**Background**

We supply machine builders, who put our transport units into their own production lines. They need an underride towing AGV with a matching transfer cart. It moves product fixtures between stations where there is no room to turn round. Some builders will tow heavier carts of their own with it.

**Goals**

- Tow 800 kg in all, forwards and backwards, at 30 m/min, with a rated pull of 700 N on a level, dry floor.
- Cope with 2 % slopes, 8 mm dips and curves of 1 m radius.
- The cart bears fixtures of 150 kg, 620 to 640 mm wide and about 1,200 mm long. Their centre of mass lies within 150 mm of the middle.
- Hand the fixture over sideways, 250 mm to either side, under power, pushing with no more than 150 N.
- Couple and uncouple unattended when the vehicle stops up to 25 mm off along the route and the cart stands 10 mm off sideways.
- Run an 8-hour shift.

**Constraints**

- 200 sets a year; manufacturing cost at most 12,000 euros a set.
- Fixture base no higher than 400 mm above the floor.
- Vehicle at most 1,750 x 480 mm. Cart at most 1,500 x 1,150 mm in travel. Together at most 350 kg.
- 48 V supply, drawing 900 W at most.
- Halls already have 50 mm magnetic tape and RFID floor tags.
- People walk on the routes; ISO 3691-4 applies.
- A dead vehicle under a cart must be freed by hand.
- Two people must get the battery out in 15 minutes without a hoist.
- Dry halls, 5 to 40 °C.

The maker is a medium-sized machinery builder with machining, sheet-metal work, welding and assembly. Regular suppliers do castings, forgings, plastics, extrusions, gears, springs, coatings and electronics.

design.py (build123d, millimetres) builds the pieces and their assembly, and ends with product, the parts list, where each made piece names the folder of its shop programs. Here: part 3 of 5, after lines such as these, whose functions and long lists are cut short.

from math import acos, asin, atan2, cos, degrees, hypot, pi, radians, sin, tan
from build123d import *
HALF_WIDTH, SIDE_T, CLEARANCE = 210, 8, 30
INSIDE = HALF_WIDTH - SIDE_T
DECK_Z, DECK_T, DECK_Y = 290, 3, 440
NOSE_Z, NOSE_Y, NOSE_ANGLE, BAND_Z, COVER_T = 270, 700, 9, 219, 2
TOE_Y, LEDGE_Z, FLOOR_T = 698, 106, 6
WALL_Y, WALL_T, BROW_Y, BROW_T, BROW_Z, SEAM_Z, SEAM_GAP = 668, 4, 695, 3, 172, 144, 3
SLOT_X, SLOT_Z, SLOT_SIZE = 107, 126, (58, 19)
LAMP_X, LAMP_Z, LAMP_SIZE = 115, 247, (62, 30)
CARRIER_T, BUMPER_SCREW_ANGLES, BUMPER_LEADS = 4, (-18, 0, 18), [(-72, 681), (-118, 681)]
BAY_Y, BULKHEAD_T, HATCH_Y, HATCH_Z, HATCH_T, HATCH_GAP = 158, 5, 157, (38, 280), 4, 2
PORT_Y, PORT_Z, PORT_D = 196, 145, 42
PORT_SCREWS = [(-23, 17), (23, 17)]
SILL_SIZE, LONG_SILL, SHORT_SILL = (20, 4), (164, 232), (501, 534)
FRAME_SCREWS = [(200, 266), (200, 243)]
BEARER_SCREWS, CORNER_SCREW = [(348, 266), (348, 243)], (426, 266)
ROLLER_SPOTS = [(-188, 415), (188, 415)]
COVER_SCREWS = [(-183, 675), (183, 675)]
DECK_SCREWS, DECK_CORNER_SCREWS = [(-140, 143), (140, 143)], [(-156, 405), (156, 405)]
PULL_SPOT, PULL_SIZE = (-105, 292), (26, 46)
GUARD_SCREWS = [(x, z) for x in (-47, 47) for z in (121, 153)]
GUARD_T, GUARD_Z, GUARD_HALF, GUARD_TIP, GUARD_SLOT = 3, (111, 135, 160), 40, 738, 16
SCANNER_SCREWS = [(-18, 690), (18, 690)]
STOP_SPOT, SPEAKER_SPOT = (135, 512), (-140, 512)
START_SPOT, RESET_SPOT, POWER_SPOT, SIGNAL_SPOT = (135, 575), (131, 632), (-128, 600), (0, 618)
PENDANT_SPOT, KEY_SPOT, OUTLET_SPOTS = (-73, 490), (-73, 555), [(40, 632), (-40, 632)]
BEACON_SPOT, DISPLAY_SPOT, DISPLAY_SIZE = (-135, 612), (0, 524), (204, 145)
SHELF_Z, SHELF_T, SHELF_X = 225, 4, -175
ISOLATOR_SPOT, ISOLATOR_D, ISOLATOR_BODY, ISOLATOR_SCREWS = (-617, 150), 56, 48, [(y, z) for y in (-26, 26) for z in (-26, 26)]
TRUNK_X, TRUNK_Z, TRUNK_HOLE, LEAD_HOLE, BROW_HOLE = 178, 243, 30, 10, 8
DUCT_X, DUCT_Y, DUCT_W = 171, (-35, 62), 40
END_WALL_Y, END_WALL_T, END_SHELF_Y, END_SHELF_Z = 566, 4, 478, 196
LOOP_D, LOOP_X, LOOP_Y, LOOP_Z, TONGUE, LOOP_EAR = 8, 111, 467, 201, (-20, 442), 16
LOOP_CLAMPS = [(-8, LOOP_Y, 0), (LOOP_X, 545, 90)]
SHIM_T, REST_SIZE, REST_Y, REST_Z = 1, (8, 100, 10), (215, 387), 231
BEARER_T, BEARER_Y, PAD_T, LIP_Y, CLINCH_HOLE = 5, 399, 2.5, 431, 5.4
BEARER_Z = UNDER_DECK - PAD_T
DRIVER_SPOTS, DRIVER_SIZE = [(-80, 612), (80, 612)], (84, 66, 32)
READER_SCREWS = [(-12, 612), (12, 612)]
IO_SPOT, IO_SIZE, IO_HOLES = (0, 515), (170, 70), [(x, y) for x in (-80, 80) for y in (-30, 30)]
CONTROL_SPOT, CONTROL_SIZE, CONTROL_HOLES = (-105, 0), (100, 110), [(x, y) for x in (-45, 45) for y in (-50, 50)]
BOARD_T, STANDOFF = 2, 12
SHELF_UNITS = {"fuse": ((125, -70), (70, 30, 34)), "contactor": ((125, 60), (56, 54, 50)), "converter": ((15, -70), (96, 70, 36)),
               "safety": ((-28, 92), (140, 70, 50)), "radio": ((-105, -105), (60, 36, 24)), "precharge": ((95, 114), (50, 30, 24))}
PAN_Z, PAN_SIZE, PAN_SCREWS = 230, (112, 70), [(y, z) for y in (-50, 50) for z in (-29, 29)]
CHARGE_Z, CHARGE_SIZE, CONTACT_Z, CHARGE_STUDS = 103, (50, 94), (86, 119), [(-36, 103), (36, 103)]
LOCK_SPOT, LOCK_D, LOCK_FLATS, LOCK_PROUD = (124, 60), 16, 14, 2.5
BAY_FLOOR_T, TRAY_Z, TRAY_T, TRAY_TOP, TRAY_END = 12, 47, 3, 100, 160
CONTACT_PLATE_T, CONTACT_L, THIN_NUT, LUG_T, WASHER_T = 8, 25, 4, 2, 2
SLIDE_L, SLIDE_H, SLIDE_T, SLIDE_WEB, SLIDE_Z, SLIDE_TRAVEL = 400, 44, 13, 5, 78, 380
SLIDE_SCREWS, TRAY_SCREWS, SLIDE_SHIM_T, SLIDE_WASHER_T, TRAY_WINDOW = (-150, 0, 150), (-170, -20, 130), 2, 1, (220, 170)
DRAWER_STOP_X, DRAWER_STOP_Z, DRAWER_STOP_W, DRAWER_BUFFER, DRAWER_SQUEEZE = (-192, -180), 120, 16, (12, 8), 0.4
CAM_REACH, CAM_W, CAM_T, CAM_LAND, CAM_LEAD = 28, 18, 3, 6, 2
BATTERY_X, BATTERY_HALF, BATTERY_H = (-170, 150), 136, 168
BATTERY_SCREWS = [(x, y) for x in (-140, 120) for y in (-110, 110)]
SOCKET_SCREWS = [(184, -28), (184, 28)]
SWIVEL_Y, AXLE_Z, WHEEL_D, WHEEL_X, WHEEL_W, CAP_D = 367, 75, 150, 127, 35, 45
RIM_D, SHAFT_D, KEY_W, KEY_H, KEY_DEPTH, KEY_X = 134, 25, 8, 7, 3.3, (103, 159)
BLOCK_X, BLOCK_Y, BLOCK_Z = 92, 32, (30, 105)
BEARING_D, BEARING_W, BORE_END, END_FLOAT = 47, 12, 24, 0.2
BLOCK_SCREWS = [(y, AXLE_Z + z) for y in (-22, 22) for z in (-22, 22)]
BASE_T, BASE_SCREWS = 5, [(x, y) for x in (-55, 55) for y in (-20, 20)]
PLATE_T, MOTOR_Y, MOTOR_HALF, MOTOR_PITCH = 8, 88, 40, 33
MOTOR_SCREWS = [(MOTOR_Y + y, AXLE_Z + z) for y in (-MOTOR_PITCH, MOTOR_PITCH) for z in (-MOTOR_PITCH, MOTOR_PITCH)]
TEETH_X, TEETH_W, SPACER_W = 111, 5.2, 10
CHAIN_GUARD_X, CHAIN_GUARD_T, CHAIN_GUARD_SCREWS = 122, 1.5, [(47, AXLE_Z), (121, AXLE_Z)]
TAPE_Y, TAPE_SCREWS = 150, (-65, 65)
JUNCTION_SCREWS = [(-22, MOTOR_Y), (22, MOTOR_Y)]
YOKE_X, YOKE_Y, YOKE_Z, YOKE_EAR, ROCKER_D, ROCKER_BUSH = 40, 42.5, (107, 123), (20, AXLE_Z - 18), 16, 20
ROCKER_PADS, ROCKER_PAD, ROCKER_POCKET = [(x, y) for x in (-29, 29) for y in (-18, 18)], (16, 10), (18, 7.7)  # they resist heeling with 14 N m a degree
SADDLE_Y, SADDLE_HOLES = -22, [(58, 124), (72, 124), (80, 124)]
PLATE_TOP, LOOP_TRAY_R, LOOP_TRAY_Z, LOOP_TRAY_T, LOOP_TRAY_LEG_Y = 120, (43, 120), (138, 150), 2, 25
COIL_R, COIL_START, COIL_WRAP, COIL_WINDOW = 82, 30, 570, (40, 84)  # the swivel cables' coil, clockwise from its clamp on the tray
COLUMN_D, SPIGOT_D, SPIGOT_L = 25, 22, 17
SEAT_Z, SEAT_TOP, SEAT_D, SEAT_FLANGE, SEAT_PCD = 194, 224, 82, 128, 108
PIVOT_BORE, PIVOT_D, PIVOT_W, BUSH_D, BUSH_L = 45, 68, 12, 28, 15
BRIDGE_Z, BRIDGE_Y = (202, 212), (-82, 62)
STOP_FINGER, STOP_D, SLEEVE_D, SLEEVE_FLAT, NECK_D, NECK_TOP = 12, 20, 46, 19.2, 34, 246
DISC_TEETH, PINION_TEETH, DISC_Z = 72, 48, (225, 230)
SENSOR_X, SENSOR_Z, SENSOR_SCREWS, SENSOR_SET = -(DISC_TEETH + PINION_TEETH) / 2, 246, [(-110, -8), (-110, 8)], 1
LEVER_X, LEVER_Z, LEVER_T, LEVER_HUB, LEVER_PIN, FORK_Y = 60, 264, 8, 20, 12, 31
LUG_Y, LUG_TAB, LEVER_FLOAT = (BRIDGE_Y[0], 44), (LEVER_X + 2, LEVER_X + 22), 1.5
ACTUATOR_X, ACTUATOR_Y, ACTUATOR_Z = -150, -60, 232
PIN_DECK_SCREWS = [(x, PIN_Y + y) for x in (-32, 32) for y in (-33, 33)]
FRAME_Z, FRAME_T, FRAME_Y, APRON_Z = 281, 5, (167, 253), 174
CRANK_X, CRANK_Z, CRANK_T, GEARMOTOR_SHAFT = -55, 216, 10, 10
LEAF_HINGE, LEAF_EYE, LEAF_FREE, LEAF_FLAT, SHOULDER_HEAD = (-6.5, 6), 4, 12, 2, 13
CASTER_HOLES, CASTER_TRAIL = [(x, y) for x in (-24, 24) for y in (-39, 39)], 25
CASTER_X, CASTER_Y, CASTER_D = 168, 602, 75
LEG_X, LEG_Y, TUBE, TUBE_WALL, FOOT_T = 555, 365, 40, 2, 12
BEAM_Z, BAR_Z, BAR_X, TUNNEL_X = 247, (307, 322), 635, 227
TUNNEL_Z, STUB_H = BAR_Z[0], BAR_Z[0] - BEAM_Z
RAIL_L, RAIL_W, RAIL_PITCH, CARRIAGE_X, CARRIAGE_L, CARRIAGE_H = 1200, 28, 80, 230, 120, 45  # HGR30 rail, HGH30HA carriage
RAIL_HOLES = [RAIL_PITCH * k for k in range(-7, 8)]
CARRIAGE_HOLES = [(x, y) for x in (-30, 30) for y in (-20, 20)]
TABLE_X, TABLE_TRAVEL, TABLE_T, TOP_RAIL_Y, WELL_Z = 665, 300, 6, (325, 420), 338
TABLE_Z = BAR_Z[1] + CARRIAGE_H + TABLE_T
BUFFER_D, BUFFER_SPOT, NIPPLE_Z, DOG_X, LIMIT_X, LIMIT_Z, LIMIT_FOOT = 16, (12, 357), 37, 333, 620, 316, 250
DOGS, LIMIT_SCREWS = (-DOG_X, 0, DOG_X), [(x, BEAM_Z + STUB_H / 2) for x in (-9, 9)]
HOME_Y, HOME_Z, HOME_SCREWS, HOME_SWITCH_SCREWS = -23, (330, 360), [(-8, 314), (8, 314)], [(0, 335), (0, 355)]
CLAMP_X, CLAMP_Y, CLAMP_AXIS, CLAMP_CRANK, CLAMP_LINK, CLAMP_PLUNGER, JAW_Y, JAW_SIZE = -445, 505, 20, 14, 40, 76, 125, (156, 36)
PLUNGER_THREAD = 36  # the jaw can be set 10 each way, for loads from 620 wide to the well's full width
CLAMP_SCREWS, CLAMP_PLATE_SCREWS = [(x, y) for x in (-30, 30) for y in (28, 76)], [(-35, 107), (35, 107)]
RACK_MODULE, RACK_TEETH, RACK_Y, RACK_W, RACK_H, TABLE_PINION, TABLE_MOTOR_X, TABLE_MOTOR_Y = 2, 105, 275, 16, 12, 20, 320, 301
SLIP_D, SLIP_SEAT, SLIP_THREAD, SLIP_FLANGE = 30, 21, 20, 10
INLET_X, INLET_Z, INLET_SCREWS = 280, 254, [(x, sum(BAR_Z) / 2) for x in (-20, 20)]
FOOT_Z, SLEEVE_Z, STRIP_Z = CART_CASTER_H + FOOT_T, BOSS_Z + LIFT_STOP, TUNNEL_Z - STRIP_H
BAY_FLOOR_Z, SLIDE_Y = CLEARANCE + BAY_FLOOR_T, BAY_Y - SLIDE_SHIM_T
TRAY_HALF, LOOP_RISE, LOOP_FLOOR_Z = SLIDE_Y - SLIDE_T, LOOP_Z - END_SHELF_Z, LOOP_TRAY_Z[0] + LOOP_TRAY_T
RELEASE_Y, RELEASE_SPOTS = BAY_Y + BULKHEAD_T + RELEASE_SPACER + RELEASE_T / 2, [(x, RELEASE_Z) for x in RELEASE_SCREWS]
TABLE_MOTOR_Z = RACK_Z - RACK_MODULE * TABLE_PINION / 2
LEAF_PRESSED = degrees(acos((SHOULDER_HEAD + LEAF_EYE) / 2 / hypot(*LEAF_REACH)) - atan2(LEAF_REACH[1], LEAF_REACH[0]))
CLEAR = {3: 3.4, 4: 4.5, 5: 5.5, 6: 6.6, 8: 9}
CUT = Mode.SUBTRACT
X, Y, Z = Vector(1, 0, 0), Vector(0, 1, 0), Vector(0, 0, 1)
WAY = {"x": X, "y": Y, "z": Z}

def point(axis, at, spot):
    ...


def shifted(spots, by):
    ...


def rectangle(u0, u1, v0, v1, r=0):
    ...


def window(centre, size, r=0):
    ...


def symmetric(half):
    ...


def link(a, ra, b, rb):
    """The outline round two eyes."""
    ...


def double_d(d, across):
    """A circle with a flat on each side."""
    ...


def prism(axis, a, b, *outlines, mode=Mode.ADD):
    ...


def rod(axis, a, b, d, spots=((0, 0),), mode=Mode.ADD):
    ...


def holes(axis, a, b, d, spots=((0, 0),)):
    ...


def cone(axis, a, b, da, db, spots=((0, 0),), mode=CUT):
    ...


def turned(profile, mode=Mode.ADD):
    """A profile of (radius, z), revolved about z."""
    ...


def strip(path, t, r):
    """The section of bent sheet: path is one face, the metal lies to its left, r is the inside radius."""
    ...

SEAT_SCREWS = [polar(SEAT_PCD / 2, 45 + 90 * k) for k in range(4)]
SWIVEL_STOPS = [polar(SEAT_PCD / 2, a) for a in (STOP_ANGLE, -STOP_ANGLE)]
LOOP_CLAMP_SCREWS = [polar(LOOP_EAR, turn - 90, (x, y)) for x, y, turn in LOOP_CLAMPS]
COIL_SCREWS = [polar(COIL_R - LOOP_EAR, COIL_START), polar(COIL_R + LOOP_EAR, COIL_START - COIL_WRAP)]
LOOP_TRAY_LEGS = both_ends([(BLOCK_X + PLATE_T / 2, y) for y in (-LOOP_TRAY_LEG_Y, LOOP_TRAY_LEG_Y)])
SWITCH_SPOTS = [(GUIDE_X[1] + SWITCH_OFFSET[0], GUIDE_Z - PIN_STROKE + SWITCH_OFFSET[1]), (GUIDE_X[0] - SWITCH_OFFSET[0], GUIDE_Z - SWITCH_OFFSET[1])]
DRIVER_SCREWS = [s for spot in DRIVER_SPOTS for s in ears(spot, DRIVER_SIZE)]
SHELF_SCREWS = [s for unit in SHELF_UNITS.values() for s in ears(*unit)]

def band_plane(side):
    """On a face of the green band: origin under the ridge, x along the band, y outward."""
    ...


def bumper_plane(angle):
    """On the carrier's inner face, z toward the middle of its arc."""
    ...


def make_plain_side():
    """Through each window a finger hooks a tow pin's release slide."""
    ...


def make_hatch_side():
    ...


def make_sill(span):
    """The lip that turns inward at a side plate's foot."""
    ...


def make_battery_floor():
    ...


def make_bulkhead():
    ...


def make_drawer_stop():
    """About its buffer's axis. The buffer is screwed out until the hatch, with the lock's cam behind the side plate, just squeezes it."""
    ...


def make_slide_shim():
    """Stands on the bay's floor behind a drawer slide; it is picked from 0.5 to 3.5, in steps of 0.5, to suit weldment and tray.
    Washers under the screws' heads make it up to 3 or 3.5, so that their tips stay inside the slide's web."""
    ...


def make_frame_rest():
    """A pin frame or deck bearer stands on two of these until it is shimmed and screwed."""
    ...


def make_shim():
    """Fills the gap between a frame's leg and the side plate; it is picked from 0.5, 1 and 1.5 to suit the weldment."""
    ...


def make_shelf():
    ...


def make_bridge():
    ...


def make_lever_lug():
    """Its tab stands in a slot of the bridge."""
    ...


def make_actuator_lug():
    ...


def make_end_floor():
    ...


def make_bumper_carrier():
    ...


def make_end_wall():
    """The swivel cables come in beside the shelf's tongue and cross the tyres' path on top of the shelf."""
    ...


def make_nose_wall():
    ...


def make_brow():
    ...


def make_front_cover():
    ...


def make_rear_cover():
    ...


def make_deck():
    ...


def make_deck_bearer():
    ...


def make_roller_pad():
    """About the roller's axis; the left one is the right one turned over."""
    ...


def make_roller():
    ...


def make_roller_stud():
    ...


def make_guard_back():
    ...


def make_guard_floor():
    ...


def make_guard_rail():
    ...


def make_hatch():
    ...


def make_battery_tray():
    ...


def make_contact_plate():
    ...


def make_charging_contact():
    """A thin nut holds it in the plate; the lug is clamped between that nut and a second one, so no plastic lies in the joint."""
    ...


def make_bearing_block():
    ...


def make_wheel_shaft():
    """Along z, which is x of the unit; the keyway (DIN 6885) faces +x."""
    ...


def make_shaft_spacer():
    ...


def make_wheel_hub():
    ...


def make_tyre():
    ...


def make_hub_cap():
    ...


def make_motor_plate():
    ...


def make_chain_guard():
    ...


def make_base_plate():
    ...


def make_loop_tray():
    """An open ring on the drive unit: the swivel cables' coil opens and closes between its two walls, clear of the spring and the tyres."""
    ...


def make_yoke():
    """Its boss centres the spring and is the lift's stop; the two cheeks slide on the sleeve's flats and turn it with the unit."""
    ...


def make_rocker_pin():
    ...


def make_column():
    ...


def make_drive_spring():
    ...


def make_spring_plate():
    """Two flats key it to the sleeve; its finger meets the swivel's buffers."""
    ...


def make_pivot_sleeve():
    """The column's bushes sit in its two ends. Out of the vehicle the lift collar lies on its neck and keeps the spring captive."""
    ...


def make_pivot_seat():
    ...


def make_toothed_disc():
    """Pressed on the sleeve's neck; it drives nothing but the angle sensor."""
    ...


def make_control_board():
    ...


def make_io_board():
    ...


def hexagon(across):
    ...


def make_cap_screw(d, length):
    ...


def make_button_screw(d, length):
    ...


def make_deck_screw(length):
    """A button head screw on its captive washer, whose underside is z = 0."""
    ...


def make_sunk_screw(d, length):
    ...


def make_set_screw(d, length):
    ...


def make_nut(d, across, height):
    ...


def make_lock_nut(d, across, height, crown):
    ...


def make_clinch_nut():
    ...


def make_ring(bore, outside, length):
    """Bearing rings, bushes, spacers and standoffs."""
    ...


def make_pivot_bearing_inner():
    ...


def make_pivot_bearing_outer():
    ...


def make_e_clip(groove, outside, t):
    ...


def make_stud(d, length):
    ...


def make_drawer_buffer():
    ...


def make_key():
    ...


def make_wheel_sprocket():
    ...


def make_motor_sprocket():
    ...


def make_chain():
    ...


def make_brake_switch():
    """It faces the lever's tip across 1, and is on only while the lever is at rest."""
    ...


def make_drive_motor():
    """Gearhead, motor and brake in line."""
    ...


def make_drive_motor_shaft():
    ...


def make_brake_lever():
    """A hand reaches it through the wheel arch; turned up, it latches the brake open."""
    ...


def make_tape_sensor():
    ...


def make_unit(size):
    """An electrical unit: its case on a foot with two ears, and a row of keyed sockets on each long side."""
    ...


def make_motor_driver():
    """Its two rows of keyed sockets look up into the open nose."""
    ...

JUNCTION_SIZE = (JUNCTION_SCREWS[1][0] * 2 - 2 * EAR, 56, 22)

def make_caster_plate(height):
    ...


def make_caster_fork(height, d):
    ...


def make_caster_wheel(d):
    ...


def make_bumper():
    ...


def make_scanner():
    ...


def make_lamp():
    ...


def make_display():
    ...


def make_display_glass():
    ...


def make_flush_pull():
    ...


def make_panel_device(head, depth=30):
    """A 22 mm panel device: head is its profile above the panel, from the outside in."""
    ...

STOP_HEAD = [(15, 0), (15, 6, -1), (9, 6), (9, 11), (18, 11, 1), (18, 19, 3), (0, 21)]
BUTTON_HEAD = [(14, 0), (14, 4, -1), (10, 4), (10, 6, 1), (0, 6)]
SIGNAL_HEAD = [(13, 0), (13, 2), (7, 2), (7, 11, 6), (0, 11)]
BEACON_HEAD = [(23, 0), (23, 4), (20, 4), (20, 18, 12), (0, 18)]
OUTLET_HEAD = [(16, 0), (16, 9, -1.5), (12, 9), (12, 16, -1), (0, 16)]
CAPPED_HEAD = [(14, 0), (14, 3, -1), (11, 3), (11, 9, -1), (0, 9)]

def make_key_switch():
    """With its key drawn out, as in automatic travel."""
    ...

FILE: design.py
def make_isolator():
    """On the side plate's inner face, x inward. Its knob lies in a cup, so that nothing stands out in the cart's tunnel."""
    with BuildPart() as case:
        rod("x", 1 - SIDE_T, 20, ISOLATOR_D - 0.5)
        prism("x", 0, 6, window((0, 0), (ISOLATOR_D + 10, ISOLATOR_D + 10), 6))
        prism("x", 20, 52, window((0, 0), (ISOLATOR_BODY, ISOLATOR_BODY), 4))
        holes("x", 1 - SIDE_T, 16, ISOLATOR_D - 6)
        holes("x", 16, 24, 10.1)
        holes("x", 24, 30, 20.1)
        holes("x", 0, 6, 4, ISOLATOR_SCREWS)
    return case.part


def make_isolator_knob():
    with BuildPart() as knob:
        rod("x", 16, 29, 10)
        rod("x", 24, 29, 20)
        rod("x", 12, 16, ISOLATOR_D - 10)
        prism("x", 2 - SIDE_T, 12, window((0, 0), (10, ISOLATOR_D - 14), 4))
    return knob.part


def make_grommet(hole, wall):
    """In a wall from z = 0 up."""
    r, lip, rim = hole / 2, 1.5, hole / 2 + min(1, hole / 16)
    with BuildPart() as grommet:
        turned([(r - 2.5, -lip), (rim, -lip), (rim, 0), (r, 0), (r, wall), (rim, wall), (rim, wall + lip), (r - 2.5, wall + lip)])
    return grommet.part


def make_loop_clamp():
    """For two cables along x."""
    with BuildPart() as clamp:
        prism("x", -6, 6, window((0, LOOP_RISE), (2 * LOOP_D + 4, 2 * LOOP_RISE), 3), rectangle(-LOOP_EAR - 6, -LOOP_D + 2, 0, 1.5))
        prism("x", -6, 6, window((0, LOOP_RISE), (2 * LOOP_D + 0.2, LOOP_D + 0.2), LOOP_D / 2), mode=CUT)
        holes("z", 0, 1.5, CLEAR[4], [(0, -LOOP_EAR)])
    return clamp.part


def make_cable_duct():
    """On the bridge, for the trunks and the pin unit's leads. Its slots are left off"""
    half, low = DUCT_W / 2, BRIDGE_Z[1]
    with BuildPart() as duct:
        prism("y", *DUCT_Y, rectangle(-half, half, low, low + DUCT_W, 1))
        prism("y", *DUCT_Y, rectangle(1.5 - half, half - 1.5, low + 1.5, low + DUCT_W - 1.5), rectangle(6 - half, half - 6, low + 10, low + DUCT_W), mode=CUT)
    return duct.part


def make_antenna():
    """Behind one of the nose's slots."""
    back = WALL_Y - WALL_T
    with BuildPart() as antenna:
        prism("y", back - 6, back, window((SLOT_X, SLOT_Z), (SLOT_SIZE[0] + 12, SLOT_SIZE[1] + 12), 4))
    return antenna.part


def make_cable_saddle():
    """On the bearing block, for the leads of the far motor, tape sensor and brake switch."""
    low, ends = BLOCK_Z[1], (SADDLE_HOLES[0][0] - 6, SADDLE_HOLES[-1][0] + 5)
    with BuildPart() as saddle:
        prism("z", low, low + 1.5, rectangle(ends[0] - 1, ends[1] + 1, SADDLE_Y - 9, SADDLE_Y + 9, 2))
        prism("y", SADDLE_Y - 3, SADDLE_Y + 3, rectangle(*ends, low, low + 25, 1))
        for d, spot in zip((6.2, 4.2, 3.2), SADDLE_HOLES):
            holes("y", SADDLE_Y - 3, SADDLE_Y + 3, d, [spot])
    return saddle.part


def make_speaker():
    with BuildPart() as speaker:
        turned([(0, -24), (10, -24, -1), (10, -12), (11, -12), (11, 0), (28, 0), (28, 4, -1.5), (0, 4)])
        for r in (6, 13, 20):
            turned(rectangle(r, r + 3.5, 2, 4), CUT)
    return speaker.part


def make_side_port():
    """On the side plate's inner face, x inward."""
    with BuildPart() as port:
        rod("x", -SIDE_T + 1, 22, PORT_D - 0.5)
        prism("x", 0, 6, window((0, 4), (58, 42), 6))
        holes("x", 0, 6, 4, PORT_SCREWS)
    return port.part

def make_handle():
    """A recessed pan with its bail folded down, on the hatch's face, x inward."""
    with BuildPart() as pan:
        prism("x", -1.5, 0, window((0, 0), PAN_SIZE, 5))
        prism("x", 0, 15, window((0, 0), (PAN_SIZE[0] - 23, PAN_SIZE[1] - 21), 4))
        prism("x", -1.5, 13.5, window((0, 0), (PAN_SIZE[0] - 26, PAN_SIZE[1] - 24), 3), mode=CUT)
        prism("x", 6, 13.5, strip([(-38, 14), (-38, -18), (38, -18), (38, 14)], 7, 3))
        holes("x", -1.5, 0, CLEAR[4], PAN_SCREWS)
    return pan.part


def make_lock_barrel():
    with BuildPart() as barrel:
        rod("z", 0.1 - SIDE_T, -HATCH_T, LOCK_D + 4)
        prism("z", -HATCH_T, LOCK_PROUD, [(v, u, *rest) for u, v, *rest in double_d(LOCK_D, LOCK_FLATS)])
        holes("z", 0.1 - SIDE_T, LOCK_PROUD, 10.1)
    return barrel.part


def make_lock_ring():
    with BuildPart() as ring:
        turned([(LOCK_D / 2, 0), (LOCK_D / 2 + 2.5, 0), (LOCK_D / 2 + 2.5, LOCK_PROUD, -0.8), (LOCK_D / 2, LOCK_PROUD)])
        prism("z", LOCK_PROUD - 1, LOCK_PROUD, window((0, 0), (2 * LOCK_D, 2)), mode=CUT)
    return ring.part


def make_lock_cam():
    """Along z from the hatch's face; the cam points along x. Its ramps ride up behind the side plate and draw the hatch onto its buffers."""
    half = CAM_W / 2
    with BuildPart() as cam:
        rod("z", -SIDE_T, LOCK_PROUD, 10)
        prism("z", -SIDE_T - CAM_T, -SIDE_T, link((0, 0), half, (CAM_REACH - half, 0), half))
        prism("x", half + 3, CAM_REACH, *[[(s * CAM_LAND / 2, -SIDE_T), (s * half, -SIDE_T), (s * half, -SIDE_T - CAM_LEAD)] for s in (-1, 1)], mode=CUT)
        prism("z", 0, LOCK_PROUD, window((0, 0), (8, 1.6)), mode=CUT)
    return cam.part


def make_battery():
    low = TRAY_Z + TRAY_T
    with BuildPart() as pack:
        prism("z", low, low + BATTERY_H, rectangle(*BATTERY_X, -BATTERY_HALF, BATTERY_HALF, 8))
        prism("x", BATTERY_X[1], BATTERY_X[1] + 30, rectangle(-24, 24, 70, 96, 4))
        prism("x", BATTERY_X[0] - 24, BATTERY_X[0], rectangle(-100, -70, CONTACT_Z[0] - 12, CONTACT_Z[1] + 12, 4))
        holes("z", low, low + 12, 6, BATTERY_SCREWS)
        for x in (BATTERY_X[0] + 35, BATTERY_X[1] - 35):  # a sunk grip at each end
            prism("z", low + BATTERY_H - 32, low + BATTERY_H, window((x, 0), (54, 110), 8), mode=CUT)
            rod("y", -56, 56, 12, [(x, low + BATTERY_H - 7)])
    return pack.part


def make_slide_outer():
    """About the slide's middle line."""
    half, web = SLIDE_L / 2, SLIDE_Y - SLIDE_WEB
    with BuildPart() as channel:
        prism("x", -half, half, rectangle(TRAY_HALF + 1, SLIDE_Y, -SLIDE_H / 2, SLIDE_H / 2, 2))
        prism("x", -half, half, rectangle(TRAY_HALF, web, -16, 16), mode=CUT)
        prism("x", -half, -SLIDE_TRAVEL / 2, rectangle(web - 2.7, web, -3.8, 3.8))  # the catch that ends the travel
        holes("y", web, SLIDE_Y, 5, [(x, 0) for x in SLIDE_SCREWS])
    return channel.part


def make_slide_inner():
    half, web = SLIDE_L / 2, SLIDE_Y - SLIDE_WEB
    with BuildPart() as member:
        prism("x", -half, half, rectangle(TRAY_HALF, web - 0.1, -15.95, 15.95, 1))
        prism("x", -half, SLIDE_TRAVEL / 2, rectangle(web - 3, web, -4, 4), mode=CUT)
        holes("y", TRAY_HALF, web - 3, 4, [(x, 0) for x in TRAY_SCREWS])
    return member.part


def make_cable_lug():
    with BuildPart() as lug:
        prism("z", 0, LUG_T, link((0, 0), 8, (0, -16), 4.5))
        rod("y", -30, -15, 8, [(0, LUG_T / 2)])
        holes("z", 0, LUG_T, 8.4)
    return lug.part


def make_battery_socket():
    low = BAY_FLOOR_Z
    with BuildPart() as socket:
        prism("z", low, 108, rectangle(BATTERY_X[1] + 18, INSIDE - 6, -36, 36, 3))
        prism("x", BATTERY_X[1] + 18, BATTERY_X[1] + 35, rectangle(-24.02, 24.02, 69.7, 96.3, 4), mode=CUT)
        holes("z", low, low + 12, 5, SOCKET_SCREWS)
    return socket.part


def make_tag_reader():
    top = LEDGE_Z - FLOOR_T
    with BuildPart() as reader:
        prism("z", top - 55, top, window((0, READER_SCREWS[0][1]), (80, 66), 6))
        holes("z", top - 10, top, 4, READER_SCREWS)
    return reader.part


# Bought units of the cart
RAIL_SECTION = symmetric([(RAIL_W / 2, 0), (RAIL_W / 2, 8), (10, 12), (10, 16), (14, 19), (14, 23), (11, 26)])


def make_rail():
    spots = [(x, 0) for x in RAIL_HOLES]
    with BuildPart() as rail:
        prism("x", -RAIL_L / 2, RAIL_L / 2, RAIL_SECTION)
        holes("z", 0, 26, CLEAR[8], spots)
        holes("z", 14, 26, 14, spots)
    return rail.part


def carriage_section(a, b, half, top):
    prism("x", a, b, rectangle(-half, half, 6, top, -1))
    prism("x", a, b, symmetric([(14.05, 0), (14.05, 8.03), (10.05, 12.03), (10.05, 15.97), (14.05, 18.97), (14.05, 23.02), (11.02, 26.05)]), mode=CUT)


def make_carriage():
    with BuildPart() as block:
        carriage_section(-46, 46, 30, CARRIAGE_H)
        holes("z", CARRIAGE_H - 10, CARRIAGE_H, 8, CARRIAGE_HOLES)
    return block.part


def make_carriage_cap():
    with BuildPart() as cap:
        carriage_section(46, CARRIAGE_L / 2 - 3, 29.5, CARRIAGE_H - 2)
    return cap.part


def make_carriage_wiper():
    with BuildPart() as wiper:
        carriage_section(CARRIAGE_L / 2 - 3, CARRIAGE_L / 2, 29, CARRIAGE_H - 3)
    return wiper.part


def make_grease_nipple():
    with BuildPart() as nipple:
        prism("z", 0, 4, hexagon(6))
        turned([(0, 4), (2.2, 4), (2.2, 7), (3, 9.5, "arc"), (1.5, 12), (0, 12)])
    return nipple.part


def make_slip_hub():
    """The pinion sits from z = 0 to the flange."""
    bore, top = GEARMOTOR_SHAFT / 2, RACK_W + SLIP_FLANGE
    with BuildPart() as hub:
        turned([(bore, -12), (SLIP_THREAD / 2, -12, -0.5), (SLIP_THREAD / 2, 0.5), (SLIP_SEAT / 2 - 0.03, 0.5), (SLIP_SEAT / 2 - 0.03, RACK_W),
                (SLIP_D / 2, RACK_W), (SLIP_D / 2, top, -0.5), (bore, top, -0.5)])
        holes("x", -SLIP_D / 2, 0, 5, [(0, top - SLIP_FLANGE / 2)])
    return hub.part


def make_slip_nut():
    with BuildPart() as nut:
        rod("z", -5, 0, SLIP_D)
        prism("z", -10, -5, hexagon(27))
        holes("z", -10, 0, SLIP_THREAD)
    return nut.part


def make_limit_switch():
    """On the front of the rail bar, which is y = 0."""
    with BuildPart() as switch:
        prism("z", LIMIT_FOOT, LIMIT_Z - 11, rectangle(-14, 14, -25, 0, 2))
        prism("z", LIMIT_Z - 11, LIMIT_Z + 9, rectangle(-10, 10, -27, -4, 2))
        cone("z", LIMIT_FOOT, LIMIT_FOOT - 18, 18, 12, [(0, -13)], Mode.ADD)
        holes("y", -25, 0, CLEAR[4], LIMIT_SCREWS)
        holes("y", -27, -15, 6.1, [(0, LIMIT_Z)])
    return switch.part


def make_limit_lever():
    roller = (0, LIMIT_Z + 27)
    with BuildPart() as lever:
        rod("y", -31, -15, 6, [(0, LIMIT_Z)])
        prism("y", -33, -30, link((0, LIMIT_Z), 6, roller, 4))
        rod("y", -34, -33, 5, [roller])
        rod("y", -42, -34, 17, [roller])
    return lever.part


def make_home_switch():
    with BuildPart() as switch:
        prism("y", HOME_Y - 10, HOME_Y, rectangle(-9, 9, *HOME_Z, 1))
        holes("y", HOME_Y - 10, HOME_Y, CLEAR[3], HOME_SWITCH_SCREWS)
        holes("y", HOME_Y - 10, HOME_Y - 7, 6, HOME_SWITCH_SCREWS)
    return switch.part


def make_inlet_box():
    with BuildPart() as box:
        prism("y", -30, 0, rectangle(-28, 28, INLET_Z, 300, 4))
        prism("y", -3, 0, rectangle(-28, 28, 290, BAR_Z[1] - 1, 4))
        holes("y", -3, 0, CLEAR[4], INLET_SCREWS)
    return box.part


def make_tube_plug():
    """In the stub beam's outer end."""
    end = BAR_X - TUNNEL_X
    with BuildPart() as plug:
        prism("x", end, end + 3, window((0, 0), (TUBE, STUB_H), 2 * TUBE_WALL))
        prism("x", end - 3, end, window((0, 0), (TUBE - 2 * TUBE_WALL + 0.08, STUB_H - 2 * TUBE_WALL + 0.08), TUBE_WALL + 0.04))
    return plug.part


def make_cable_clip():
    with BuildPart() as clip:
        prism("y", -1.5, 0, window((0, 0), (16, 14), 2))
        prism("x", -3, 3, rectangle(-13, 0, -6.5, 6.5, 3))
        holes("x", -3, 3, 9, [(-7, 0)])
    return clip.part


def make_clamp_base():
    with BuildPart() as base:
        prism("z", 0, 3, rectangle(-38, 38, 16, 90, 4))
        for a in (-12, 9):
            prism("x", a, a + 3, [(44, 3), (16, 3), (-9, CLAMP_AXIS - 8, 6), (-9, CLAMP_AXIS + 9, 8), (14, CLAMP_AXIS + 9, 8)])
        prism("y", 64, 90, rectangle(-6, 6, 3, CLAMP_AXIS))
        rod("y", 64, 90, 24, [(0, CLAMP_AXIS)])
        holes("y", 64, 90, 14.1, [(0, CLAMP_AXIS)])
        holes("x", -12, 12, 6.1, [(0, CLAMP_AXIS)])
        holes("z", 0, 3, CLEAR[6], CLAMP_SCREWS)
    return base.part


def make_clamp_handle():
    """About its pivot, shut: the crank points to the load and the grip down."""
    with BuildPart() as handle:
        for side in (-1, 1):
            prism("x", side * 3.3, side * 8.7, link((0, 0), 7, (CLAMP_CRANK, 0), 5.5))
            rod("x", side * 8.7, side * 12, 6)
        prism("z", -14, -6, rectangle(-7, 7, -6, 2))
        rod("x", -4, 4, 5, [(CLAMP_CRANK, 0)])
        rod("z", -50, -14, 6, [(0, -2)])
    return handle.part


def make_clamp_grip():
    with BuildPart() as grip:
        turned([(3, -14), (8, -14, 2), (8.5, -45, 40), (6, -62, 5), (0, -62), (0, -50), (3, -50)])
    return grip.part


def make_clamp_link():
    with BuildPart() as bar:
        prism("x", -3, 3, link((0, 0), 5, (CLAMP_LINK, 0), 5))
        holes("x", -3, 3, 5.1, [(0, 0), (CLAMP_LINK, 0)])
    return bar.part


def make_clamp_plunger():
    with BuildPart() as plunger:
        rod("y", -6, CLAMP_PLUNGER, 14)
        prism("x", -3.3, 3.3, rectangle(-6, 7, -8, 8), mode=CUT)
        rod("x", -4, 4, 5)
        holes("y", CLAMP_PLUNGER - PLUNGER_THREAD, CLAMP_PLUNGER, 8)
    return plunger.part


# Places
FRONT, REAR, HOME = Rot(0, 0, 180), Pos(), Pos()
ENDS = [FRONT, REAR]
UNITS = [end * Pos(0, SWIVEL_Y) for end in ENDS]
SIDES = [unit * half for unit in UNITS for half in (HOME, Rot(0, 0, 180))]
AXLES = [side * Plane((0, 0, AXLE_Z), Z, X).location for side in SIDES]
MOTOR_AXLES = [side * Plane((0, MOTOR_Y, AXLE_Z), Z, X).location for side in SIDES]
PINIONS = [unit * Pos(SENSOR_X, 0) * Rot(0, 0, 180 / PINION_TEETH) for unit in UNITS]
CRANKS = [end * Pos(CRANK_X, FRAME_Y[1], CRANK_Z) for end in ENDS]
SWITCHES = [end * Pos(x, FRAME_Y[1], z) * Rot(0, turn, 0) for end in ENDS for (x, z), turn in zip(SWITCH_SPOTS, (0, 180))]
LEAF_ANGLES = (LEAF_FREE, LEAF_PRESSED)  # the raised pin presses the upper switch
LEAVES = [switch * Pos(point("y", 0, LEAF_HINGE)) * Rot(0, LEAF_ANGLES[k % 2], 0) for k, switch in enumerate(SWITCHES)]
CASTERS = [Pos(x, y) for y in (-CASTER_Y, CASTER_Y) for x in (-CASTER_X, CASTER_X)]
LEGS = [Pos(x, y) for y in (-LEG_Y, LEG_Y) for x in (-LEG_X, LEG_X)]
RAILS = [Pos(0, y, BAR_Z[1]) for y in (-LEG_Y, LEG_Y)]
CARRIAGES = [rail * Pos(x, 0) for rail in RAILS for x in (-CARRIAGE_X, CARRIAGE_X)]
BAR_ENDS = [end * Pos(BAR_X, y) for end in ENDS for y in (-LEG_Y, LEG_Y)]
BAR_FRONT = -LEG_Y - TUBE / 2
LIMITS = [Pos(x, BAR_FRONT) for x in (-LIMIT_X, LIMIT_X)]
CLAMPS = [Pos(CLAMP_X, -CLAMP_Y, TABLE_Z + TABLE_T), Pos(CLAMP_X, CLAMP_Y, TABLE_Z + TABLE_T) * Rot(0, 0, 180)]
HANDLES = [clamp * Pos(0, 0, CLAMP_AXIS) * Rot(turn, 0, 0) for clamp, turn in zip(CLAMPS, (0, 180))]
CLAMP_LINKS = [clamp * Pos(0, side * CLAMP_CRANK, CLAMP_AXIS) for clamp, side in zip(CLAMPS, (1, -1))]
PLUNGERS = [bar * Pos(0, CLAMP_LINK) for bar in CLAMP_LINKS]
TABLE_MOTOR = Pos(TABLE_MOTOR_X, TABLE_MOTOR_Y, TABLE_MOTOR_Z)
LOCK = Plane((-HALF_WIDTH, *LOCK_SPOT), -Z, -X).location
SLIDES = [Pos(0, 0, SLIDE_Z) * Rot(turn, 0, 0) for turn in (180, 0)]
DRAWER_STOPS = [Pos(0, end * (BAY_Y - DRAWER_STOP_W / 2), DRAWER_STOP_Z) for end in (-1, 1)]
RELEASES = [Pos(0, end * RELEASE_Y) for end in (-1, 1)]
ISOLATOR = Pos(INSIDE, *ISOLATOR_SPOT) * Rot(0, 0, 180)
SLIP_HUB = Plane((TABLE_MOTOR_X, RACK_Y - RACK_W / 2, TABLE_MOTOR_Z), Z, Y).location
HOME_SWITCH = Pos(0, BAR_FRONT)
CASTER_H = LEDGE_Z - FLOOR_T
PLACES = {}


def within(frames, *places):
    return [frame * place for frame in frames for place in places]


def at(axis, level, spots=((0, 0),), frames=(HOME,)):
    """Places whose z points along the axis ("-x": against it)."""
    way = WAY[axis[-1]] * (-1 if axis[0] == "-" else 1)
    return within(frames, *[Plane(point(axis[-1], level, s), Y if axis[-1] == "x" else X, way).location for s in spots])


def put(name, piece, places=(HOME,)):
    PLACES[name] = list(places)
    return [place * piece for place in places]


if __name__ == "__main__":
    PORTS = [Pos(-INSIDE, y, PORT_Z) for y in (-PORT_Y, PORT_Y)]
    WHEEL_BEARINGS = within(AXLES, Pos(0, 0, BORE_END), Pos(0, 0, BLOCK_X - BEARING_W))
    PIVOT_BEARINGS = within(UNITS, Pos(0, 0, SEAT_Z), Pos(0, 0, SEAT_TOP - PIVOT_W))
    EYES = [(ACTUATOR_X, ACTUATOR_Z), (LEVER_X, ACTUATOR_Z)]
    ACTUATORS = within(UNITS, Pos(ACTUATOR_X, ACTUATOR_Y, ACTUATOR_Z))
    FRONT_DEVICES = [STOP_SPOT, SPEAKER_SPOT, START_SPOT, RESET_SPOT, POWER_SPOT, SIGNAL_SPOT, PENDANT_SPOT, KEY_SPOT, *OUTLET_SPOTS]
    CONTACTS, CONTACT_BACK = [(0, z) for z in CONTACT_Z], HATCH_T + CONTACT_PLATE_T - HALF_WIDTH
    on_sides = lambda ys: [Pos(0, side * y) * half for half in (HOME, Rot(0, 0, 180)) for side in (-1, 1) for y in ys]
    shelf_unit = lambda name, key: put(name, make_unit(SHELF_UNITS[key][1]), [Pos(*SHELF_UNITS[key][0], SHELF_Z)])
    assembly = Compound(children=[
        *put("Plain side", make_plain_side(), [Pos(INSIDE, 0)]),  # Plain side
        *put("Hatch side", make_hatch_side(), [Pos(-HALF_WIDTH, 0)]),  # Hatch side
        *put("Battery floor", make_battery_floor()),  # Battery floor
        *put("Bulkhead", make_bulkhead(), ENDS),  # Bulkhead
        *put("Long sill", make_sill(LONG_SILL), on_sides([sum(LONG_SILL) / 2])),  # Long sill
        *put("Short sill", make_sill(SHORT_SILL), on_sides([sum(SHORT_SILL) / 2])),  # Short sill
        *put("Drawer stop", make_drawer_stop(), DRAWER_STOPS),  # Drawer stop
        *put("Drawer buffer", make_drawer_buffer(), at("-x", HATCH_T - HALF_WIDTH + DRAWER_BUFFER[1] - DRAWER_SQUEEZE, frames=DRAWER_STOPS)),  # Drawer buffer
        *put("Buffer nut", make_nut(4, 7, 3.2), at("-x", DRAWER_STOP_X[0], frames=DRAWER_STOPS)),  # Buffer nut
        *put("Frame rest", make_frame_rest(), on_sides(REST_Y)),  # Frame rest
        *put("Shelf", make_shelf()),  # Shelf
        *put("Bridge", make_bridge(), UNITS),  # Bridge
        *put("Lever lug", make_lever_lug(), within(UNITS, *[Pos(0, y) for y in LUG_Y])),  # Lever lug
        *put("Actuator lug", make_actuator_lug(), within(UNITS, Pos(0, ACTUATOR_Y))),  # Actuator lug
        *put("End floor", make_end_floor(), ENDS),  # End floor
        *put("Bumper carrier", make_bumper_carrier(), ENDS),  # Bumper carrier
        *put("End wall", make_end_wall(), ENDS),  # End wall
        *put("Nose wall", make_nose_wall(), ENDS),  # Nose wall
        *put("Brow", make_brow(), ENDS),  # Brow
        *put("Clinch nut", make_clinch_nut(), at("-z", NOSE_Z - COVER_T - BROW_T, COVER_SCREWS, ENDS)),  # Clinch nut
        *put("Front cover", make_front_cover(), [FRONT]),  # Front cover
        *put("Rear cover", make_rear_cover(), [REAR]),  # Rear cover
        *put("Cover screw", make_button_screw(4, 8), at("z", NOSE_Z, COVER_SCREWS, ENDS)),  # Cover screw
        *put("Deck", make_deck()),  # Deck
        *put("Deck screw", make_deck_screw(8), at("z", DECK_Z, DECK_SCREWS + PIN_DECK_SCREWS, ENDS)),  # Deck screw
        *put("Deck corner screw", make_deck_screw(12), at("z", DECK_Z, DECK_CORNER_SCREWS, ENDS)),  # Deck corner screw
        *put("Flush pull", make_flush_pull(), at("z", DECK_Z, [PULL_SPOT], ENDS)),  # Flush pull
        *put("Deck bearer", make_deck_bearer(), ENDS),  # Deck bearer
        *put("Roller pad", make_roller_pad(), within(ENDS, *[Pos(x, y, BEARER_Z + PAD_T / 2) * Rot(0, 180 * (x < 0), 0) for x, y in ROLLER_SPOTS])),  # Roller pad
        *put("Shim", make_shim(), on_sides([FRAME_SCREWS[0][0], BEARER_SCREWS[0][0], CORNER_SCREW[0]])),  # Shim
        *put("Side screw", make_button_screw(5, 16), at("x", HALF_WIDTH, symmetric(FRAME_SCREWS + BEARER_SCREWS), ENDS)),  # Side screw
        *put("Side corner screw", make_button_screw(5, 16), at("x", HALF_WIDTH, symmetric([CORNER_SCREW]), ENDS)),  # Side corner screw
        *put("Guide roller", make_roller(), at("z", DECK_Z, ROLLER_SPOTS, ENDS)),  # Guide roller
        *put("Roller stud", make_roller_stud(), at("z", DECK_Z, ROLLER_SPOTS, ENDS)),  # Roller stud
        *put("Roller screw", make_sunk_screw(5, 20), at("z", DECK_Z + 9.5, ROLLER_SPOTS, ENDS)),  # Roller screw
        *put("Bumper", make_bumper(), ENDS),  # Bumper
        *put("Bumper screw", make_cap_screw(5, 12), within(ENDS, *map(bumper_plane, BUMPER_SCREW_ANGLES))),  # Bumper screw
        *put("Guard back", make_guard_back(), ENDS),  # Guard back
        *put("Guard floor", make_guard_floor(), within(ENDS, Pos(0, 0, GUARD_Z[0]))),  # Guard floor
        *put("Guard rail", make_guard_rail(), within(ENDS, *[Pos(0, 0, z) for z in GUARD_Z[1:]])),  # Guard rail
        *put("Guard screw", make_cap_screw(4, 8), at("y", WALL_Y + GUARD_T, GUARD_SCREWS, ENDS)),  # Guard screw
        *put("Scanner", make_scanner(), ENDS),  # Scanner
        *put("Scanner screw", make_sunk_screw(3, 8), at("-z", GUARD_Z[0], SCANNER_SCREWS, ENDS)),  # Scanner screw
        *put("Lamp", make_lamp(), within(ENDS, *[band_plane(s) * Pos(s * LAMP_X, 0, LAMP_Z) * Rot(-90, 0, 0) for s in (-1, 1)])),  # Lamp
        *put("Stop button", make_panel_device(STOP_HEAD), at("z", NOSE_Z, [STOP_SPOT], ENDS)),  # Stop button
        *put("Speaker", make_speaker(), at("z", NOSE_Z, [SPEAKER_SPOT], ENDS)),  # Speaker
        *put("Start button", make_panel_device(BUTTON_HEAD), at("z", NOSE_Z, [START_SPOT], [FRONT])),  # Start button
        *put("Reset button", make_panel_device(BUTTON_HEAD), at("z", NOSE_Z, [RESET_SPOT], [FRONT])),  # Reset button
        *put("Power switch", make_panel_device(BUTTON_HEAD), at("z", NOSE_Z, [POWER_SPOT], [FRONT])),  # Power switch
        *put("Key switch", make_key_switch(), at("z", NOSE_Z, [KEY_SPOT], [FRONT])),  # Key switch
        *put("Pendant socket", make_panel_device(CAPPED_HEAD), at("z", NOSE_Z, [PENDANT_SPOT], [FRONT])),  # Pendant socket
        *put("Signal lamp", make_panel_device(SIGNAL_HEAD), at("z", NOSE_Z, [SIGNAL_SPOT], [FRONT])),  # Signal lamp
        *put("Cart outlet", make_panel_device(OUTLET_HEAD), at("z", NOSE_Z, OUTLET_SPOTS, [FRONT])),  # Cart outlet
        *put("Beacon", make_panel_device(BEACON_HEAD), at("z", NOSE_Z, [BEACON_SPOT])),  # Beacon
        *put("Panel nut", make_nut(22, 27, 5), at("-z", NOSE_Z - COVER_T, FRONT_DEVICES, [FRONT]) + at("-z", NOSE_Z - COVER_T, [STOP_SPOT, SPEAKER_SPOT, BEACON_SPOT])),  # Panel nut
        *put("Display", make_display(), at("z", NOSE_Z, [DISPLAY_SPOT])),  # Display
        *put("Display glass", make_display_glass(), at("z", NOSE_Z, [DISPLAY_SPOT])),  # Display glass
        *put("Side sensor", make_side_port(), PORTS),  # Side sensor
        *put("Side sensor screw", make_button_screw(4, 16), at("-x", -SIDE_T, PORT_SCREWS, PORTS)),  # Side sensor screw
        *put("Isolator", make_isolator(), [ISOLATOR]),  # Isolator
        *put("Isolator knob", make_isolator_knob(), [ISOLATOR]),  # Isolator knob
        *put("Isolator screw", make_button_screw(4, 16), at("-x", -SIDE_T, ISOLATOR_SCREWS, [ISOLATOR])),  # Isolator screw
        *put("Trunk grommet", make_grommet(TRUNK_HOLE, BULKHEAD_T), at("y", BAY_Y, symmetric([(TRUNK_X, TRUNK_Z)]), ENDS)),  # Trunk grommet
        *put("Loop clamp", make_loop_clamp(), within(ENDS, *[Pos(x, y, END_SHELF_Z) * Rot(0, 0, turn) for x, y, turn in LOOP_CLAMPS])),  # Loop clamp
        *put("Loop clamp screw", make_button_screw(4, 6), at("z", END_SHELF_Z + 1.5, LOOP_CLAMP_SCREWS, ENDS)),  # Loop clamp screw
        *put("Upper coil clamp", make_loop_clamp(), within(UNITS, Rot(0, 0, COIL_START - COIL_WRAP - 90) * Pos(0, COIL_R, BRIDGE_Z[0]) * Rot(180, 0, 0))),  # Upper coil clamp
        *put("Upper coil screw", make_button_screw(4, 10), at("-z", BRIDGE_Z[0] - 1.5, COIL_SCREWS[1:], UNITS)),  # Upper coil screw
        *put("Cable duct", make_cable_duct(), within(UNITS, Pos(-DUCT_X, 0), Pos(DUCT_X, 0))),  # Cable duct
        *put("Lead grommet", make_grommet(LEAD_HOLE, FLOOR_T), at("z", CASTER_H, BUMPER_LEADS, ENDS)),  # Lead grommet
        *put("Brow grommet", make_grommet(BROW_HOLE, BROW_T), at("z", BROW_Z, BUMPER_LEADS, ENDS)),  # Brow grommet
        *put("Caster plate", make_caster_plate(CASTER_H), CASTERS),  # Caster plate
        *put("Caster fork", make_caster_fork(CASTER_H, CASTER_D), CASTERS),  # Caster fork
        *put("Caster wheel", make_caster_wheel(CASTER_D), at("x", 0, [(-CASTER_TRAIL, CASTER_D / 2)], CASTERS)),  # Caster wheel
        *put("Caster screw", make_cap_screw(6, 10), at("-z", CASTER_H - 3, CASTER_HOLES, CASTERS)),  # Caster screw

        *put("Hatch", make_hatch()),  # Hatch
        *put("Battery tray", make_battery_tray()),  # Battery tray
        *put("Slide outer", make_slide_outer(), SLIDES),  # Slide outer
        *put("Slide inner", make_slide_inner(), SLIDES),  # Slide inner
        *put("Slide shim", make_slide_shim(), ENDS),  # Slide shim
        *put("Slide washer", make_ring(5.3, 10, SLIDE_WASHER_T), at("y", BAY_Y + BULKHEAD_T, [(x, 0) for x in SLIDE_SCREWS], SLIDES)),  # Slide washer
        *put("Slide screw", make_cap_screw(5, 12), within(PLACES["Slide washer"], Pos(0, 0, SLIDE_WASHER_T))),  # Slide screw

        *put("Tray screw", make_sunk_screw(4, 8), at("-y", TRAY_HALF - TRAY_T, [(x, 0) for x in TRAY_SCREWS], SLIDES)),  # Tray screw
        *put("Battery", make_battery()),  # Battery
        *put("Battery screw", make_button_screw(6, 12), at("-z", TRAY_Z, BATTERY_SCREWS)),  # Battery screw
        *put("Battery socket", make_battery_socket()),  # Battery socket
        *put("Socket screw", make_sunk_screw(5, 20), at("-z", CLEARANCE, SOCKET_SCREWS)),  # Socket screw
        *put("Hatch handle", make_handle(), [Pos(-HALF_WIDTH, 0, PAN_Z)]),  # Hatch handle
        *put("Handle screw", make_button_screw(4, 6), at("-x", -HALF_WIDTH - 1.5, shifted(PAN_SCREWS, (0, PAN_Z)))),  # Handle screw
        *put("Contact plate", make_contact_plate()),  # Contact plate
        *put("Contact stud", make_stud(5, 20), at("x", -HALF_WIDTH, CHARGE_STUDS)),  # Contact stud
        *put("Stud nut", make_nut(5, 8, 4.7), at("x", CONTACT_BACK, CHARGE_STUDS)),  # Stud nut
        *put("Charging contact", make_charging_contact(), at("-x", HATCH_T - HALF_WIDTH, CONTACTS)),  # Charging contact
        *put("Contact back nut", make_nut(8, 13, THIN_NUT), at("x", CONTACT_BACK, CONTACTS)),  # Contact back nut
        *put("Cable lug", make_cable_lug(), within(at("x", CONTACT_BACK + THIN_NUT, CONTACTS), Rot(0, 0, -90))),  # Cable lug
        *put("Contact washer", make_ring(8.4, 18, WASHER_T), at("x", CONTACT_BACK + THIN_NUT + LUG_T, CONTACTS)),  # Contact washer
        *put("Contact nut", make_nut(8, 13, 6.8), at("x", CONTACT_BACK + THIN_NUT + LUG_T + WASHER_T, CONTACTS)),  # Contact nut
        *put("Lock barrel", make_lock_barrel(), [LOCK]),  # Lock barrel
        *put("Lock ring", make_lock_ring(), [LOCK]),  # Lock ring
        *put("Lock cam", make_lock_cam(), [LOCK]),  # Lock cam

        *shelf_unit("Fuse box", "fuse"),  # Fuse box
        *shelf_unit("Main contactor", "contactor"),  # Main contactor
        *shelf_unit("Precharge module", "precharge"),  # Precharge module
        *shelf_unit("Converter", "converter"),  # Converter
        *shelf_unit("Safety relay", "safety"),  # Safety relay
        *shelf_unit("Radio", "radio"),  # Radio
        *put("Antenna", make_antenna(), [FRONT]),  # Antenna
        *put("Shelf screw", make_cap_screw(4, 8), at("z", SHELF_Z + 3, SHELF_SCREWS)),  # Shelf screw
        *put("Motor driver", make_motor_driver(), at("z", LEDGE_Z, DRIVER_SPOTS, ENDS)),  # Motor driver
        *put("Driver screw", make_cap_screw(4, 8), at("z", LEDGE_Z + 3, DRIVER_SCREWS, ENDS)),  # Driver screw
        *put("Tag reader", make_tag_reader(), [FRONT]),  # Tag reader
        *put("Reader screw", make_cap_screw(4, 14), at("z", LEDGE_Z, READER_SCREWS, [FRONT])),  # Reader screw
        *put("Control board", make_control_board(), [Pos(*CONTROL_SPOT, SHELF_Z - SHELF_T + STANDOFF)]),  # Control board
        *put("IO board", make_io_board(), within(ENDS, Pos(*IO_SPOT, END_SHELF_Z - END_WALL_T + STANDOFF))),  # IO board
        *put("Standoff", make_ring(3, 4.2, STANDOFF), at("z", SHELF_Z - SHELF_T, shifted(CONTROL_HOLES, CONTROL_SPOT)) + at("z", END_SHELF_Z - END_WALL_T, shifted(IO_HOLES, IO_SPOT), ENDS)),  # Standoff
        *put("Board screw", make_button_screw(3, 6), [place * Pos(0, 0, STANDOFF + BOARD_T) for place in PLACES["Standoff"]]),  # Board screw

        *put("Bearing block", make_bearing_block(), UNITS),  # Bearing block
        *put("Rocker bush", make_ring(ROCKER_D + 0.02, ROCKER_BUSH + 0.045, 20), at("-y", BLOCK_Y + 0.3, [(0, AXLE_Z)], SIDES)),  # Rocker bush
        *put("Wheel shaft", make_wheel_shaft(), AXLES),  # Wheel shaft
        *put("Wheel bearing inner", make_ring(SHAFT_D, 32, BEARING_W), WHEEL_BEARINGS),  # Wheel bearing inner
        *put("Wheel bearing outer", make_ring(32.4, BEARING_D, BEARING_W), WHEEL_BEARINGS),  # Wheel bearing outer
        *put("Motor plate", make_motor_plate(), SIDES),  # Motor plate
        *put("Plate screw", make_cap_screw(6, 20), at("x", BLOCK_X + PLATE_T, BLOCK_SCREWS, SIDES)),  # Plate screw
        *put("Drive motor", make_drive_motor(), SIDES),  # Drive motor
        *put("Drive motor shaft", make_drive_motor_shaft(), MOTOR_AXLES),  # Drive motor shaft
        *put("Brake lever", make_brake_lever(), SIDES),  # Brake lever
        *put("Brake switch", make_brake_switch(), SIDES),  # Brake switch
        *put("Motor screw", make_cap_screw(6, 20), at("x", BLOCK_X + PLATE_T, MOTOR_SCREWS, SIDES)),  # Motor screw
        *put("Shaft spacer", make_shaft_spacer(), within(AXLES, Pos(0, 0, BLOCK_X))),  # Shaft spacer
        *put("Key", make_key(), AXLES),  # Key
        *put("Wheel sprocket", make_wheel_sprocket(), AXLES),  # Wheel sprocket
        *put("Motor sprocket", make_motor_sprocket(), MOTOR_AXLES),  # Motor sprocket
        *put("Sprocket screw", make_set_screw(5, 5), at("x", 14.5, [(0, TEETH_X - 6.5)], MOTOR_AXLES)),  # Sprocket screw
        *put("Chain", make_chain(), SIDES),  # Chain
        *put("Guard spacer", make_ring(4.2, 8, CHAIN_GUARD_X - BLOCK_X - PLATE_T), at("x", BLOCK_X + PLATE_T, CHAIN_GUARD_SCREWS, SIDES)),  # Guard spacer
        *put("Chain guard", make_chain_guard(), SIDES),  # Chain guard
        *put("Chain guard screw", make_button_screw(4, 30), at("x", CHAIN_GUARD_X + CHAIN_GUARD_T, CHAIN_GUARD_SCREWS, SIDES)),  # Chain guard screw
        *put("Wheel hub", make_wheel_hub(), within(AXLES, Pos(0, 0, WHEEL_X))),  # Wheel hub
        *put("Tyre", make_tyre(), within(AXLES, Pos(0, 0, WHEEL_X))),  # Tyre
        *put("Hub cap", make_hub_cap(), within(AXLES, Pos(0, 0, WHEEL_X + WHEEL_W))),  # Hub cap
        *put("Cap screw", make_sunk_screw(8, 25), within(AXLES, Pos(0, 0, WHEEL_X + WHEEL_W + 6))),  # Cap screw
        *put("Base plate", make_base_plate(), UNITS),  # Base plate
        *put("Base screw", make_sunk_screw(6, 16), at("-z", BLOCK_Z[0] - BASE_T, BASE_SCREWS, UNITS)),  # Base screw
        *put("Tape sensor", make_tape_sensor(), SIDES),  # Tape sensor
        *put("Tape sensor screw", make_cap_screw(4, 25), at("z", BLOCK_Z[0] + 20, [(x, TAPE_Y) for x in TAPE_SCREWS], SIDES)),  # Tape sensor screw
        *put("Junction box", make_unit(JUNCTION_SIZE), within(UNITS, Pos(0, MOTOR_Y, AXLE_Z + MOTOR_HALF))),  # Junction box
        *put("Junction screw", make_cap_screw(4, 8), at("z", AXLE_Z + MOTOR_HALF + 3, JUNCTION_SCREWS, UNITS)),  # Junction screw
        *put("Cable clamp", make_cable_saddle(), UNITS),  # Cable clamp
        *put("Loop tray", make_loop_tray(), UNITS),  # Loop tray
        *put("Loop tray screw", make_cap_screw(4, 10), at("z", PLATE_TOP + 3, LOOP_TRAY_LEGS, UNITS)),  # Loop tray screw
        *put("Lower coil clamp", make_loop_clamp(), within(UNITS, Rot(0, 0, COIL_START - 90) * Pos(0, COIL_R, LOOP_FLOOR_Z))),  # Lower coil clamp
        *put("Lower coil screw", make_button_screw(4, 10), at("z", LOOP_FLOOR_Z + 1.5, COIL_SCREWS[:1], UNITS)),  # Lower coil screw
        *put("Lower coil nut", make_lock_nut(4, 7, 3.2, 5), at("-z", LOOP_TRAY_Z[0], COIL_SCREWS[:1], UNITS)),  # Lower coil nut
        *put("Yoke", make_yoke(), UNITS),  # Yoke
        *put("Rocker pad", make_stud(*ROCKER_PAD), at("-z", YOKE_Z[0] + ROCKER_POCKET[1], ROCKER_PADS, UNITS)),  # Rocker pad
        *put("Rocker pin", make_rocker_pin(), at("y", YOKE_Y, [(0, AXLE_Z)], UNITS)),  # Rocker pin
        *put("Rocker clip", make_e_clip(12, 23, 1.3), at("-y", -YOKE_Y - 0.12, [(0, AXLE_Z)], UNITS)),  # Rocker clip
        *put("Column", make_column(), UNITS),  # Column
        *put("Column screw", make_sunk_screw(8, 20), at("-z", YOKE_Z[0], frames=UNITS)),  # Column screw
        *put("Drive spring", make_drive_spring(), at("z", YOKE_Z[1], frames=UNITS)),  # Drive spring
        *put("Spring plate", make_spring_plate(), UNITS),  # Spring plate
        *put("Pivot sleeve", make_pivot_sleeve(), UNITS),  # Pivot sleeve
        *put("Column bush", make_ring(COLUMN_D + 0.02, BUSH_D + 0.05, BUSH_L), within(UNITS, Pos(0, 0, SLEEVE_Z + 0.5), Pos(0, 0, NECK_TOP - BUSH_L - 0.5))),  # Column bush
        *put("Pivot bearing inner", make_pivot_bearing_inner(), PIVOT_BEARINGS),  # Pivot bearing inner
        *put("Pivot bearing outer", make_pivot_bearing_outer(), PIVOT_BEARINGS),  # Pivot bearing outer
        *put("Pivot seat", make_pivot_seat(), UNITS),  # Pivot seat
        *put("Seat screw", make_cap_screw(8, 18), at("z", BRIDGE_Z[1], SEAT_SCREWS, UNITS)),  # Seat screw
        *put("Stop screw", make_cap_screw(8, 10), at("-z", SEAT_Z, SWIVEL_STOPS, UNITS)),  # Stop screw
        *put("Swivel buffer", make_ring(12.6, STOP_D, 8), PLACES["Stop screw"]),  # Swivel buffer
        *put("Toothed disc", make_toothed_disc(), UNITS),  # Toothed disc
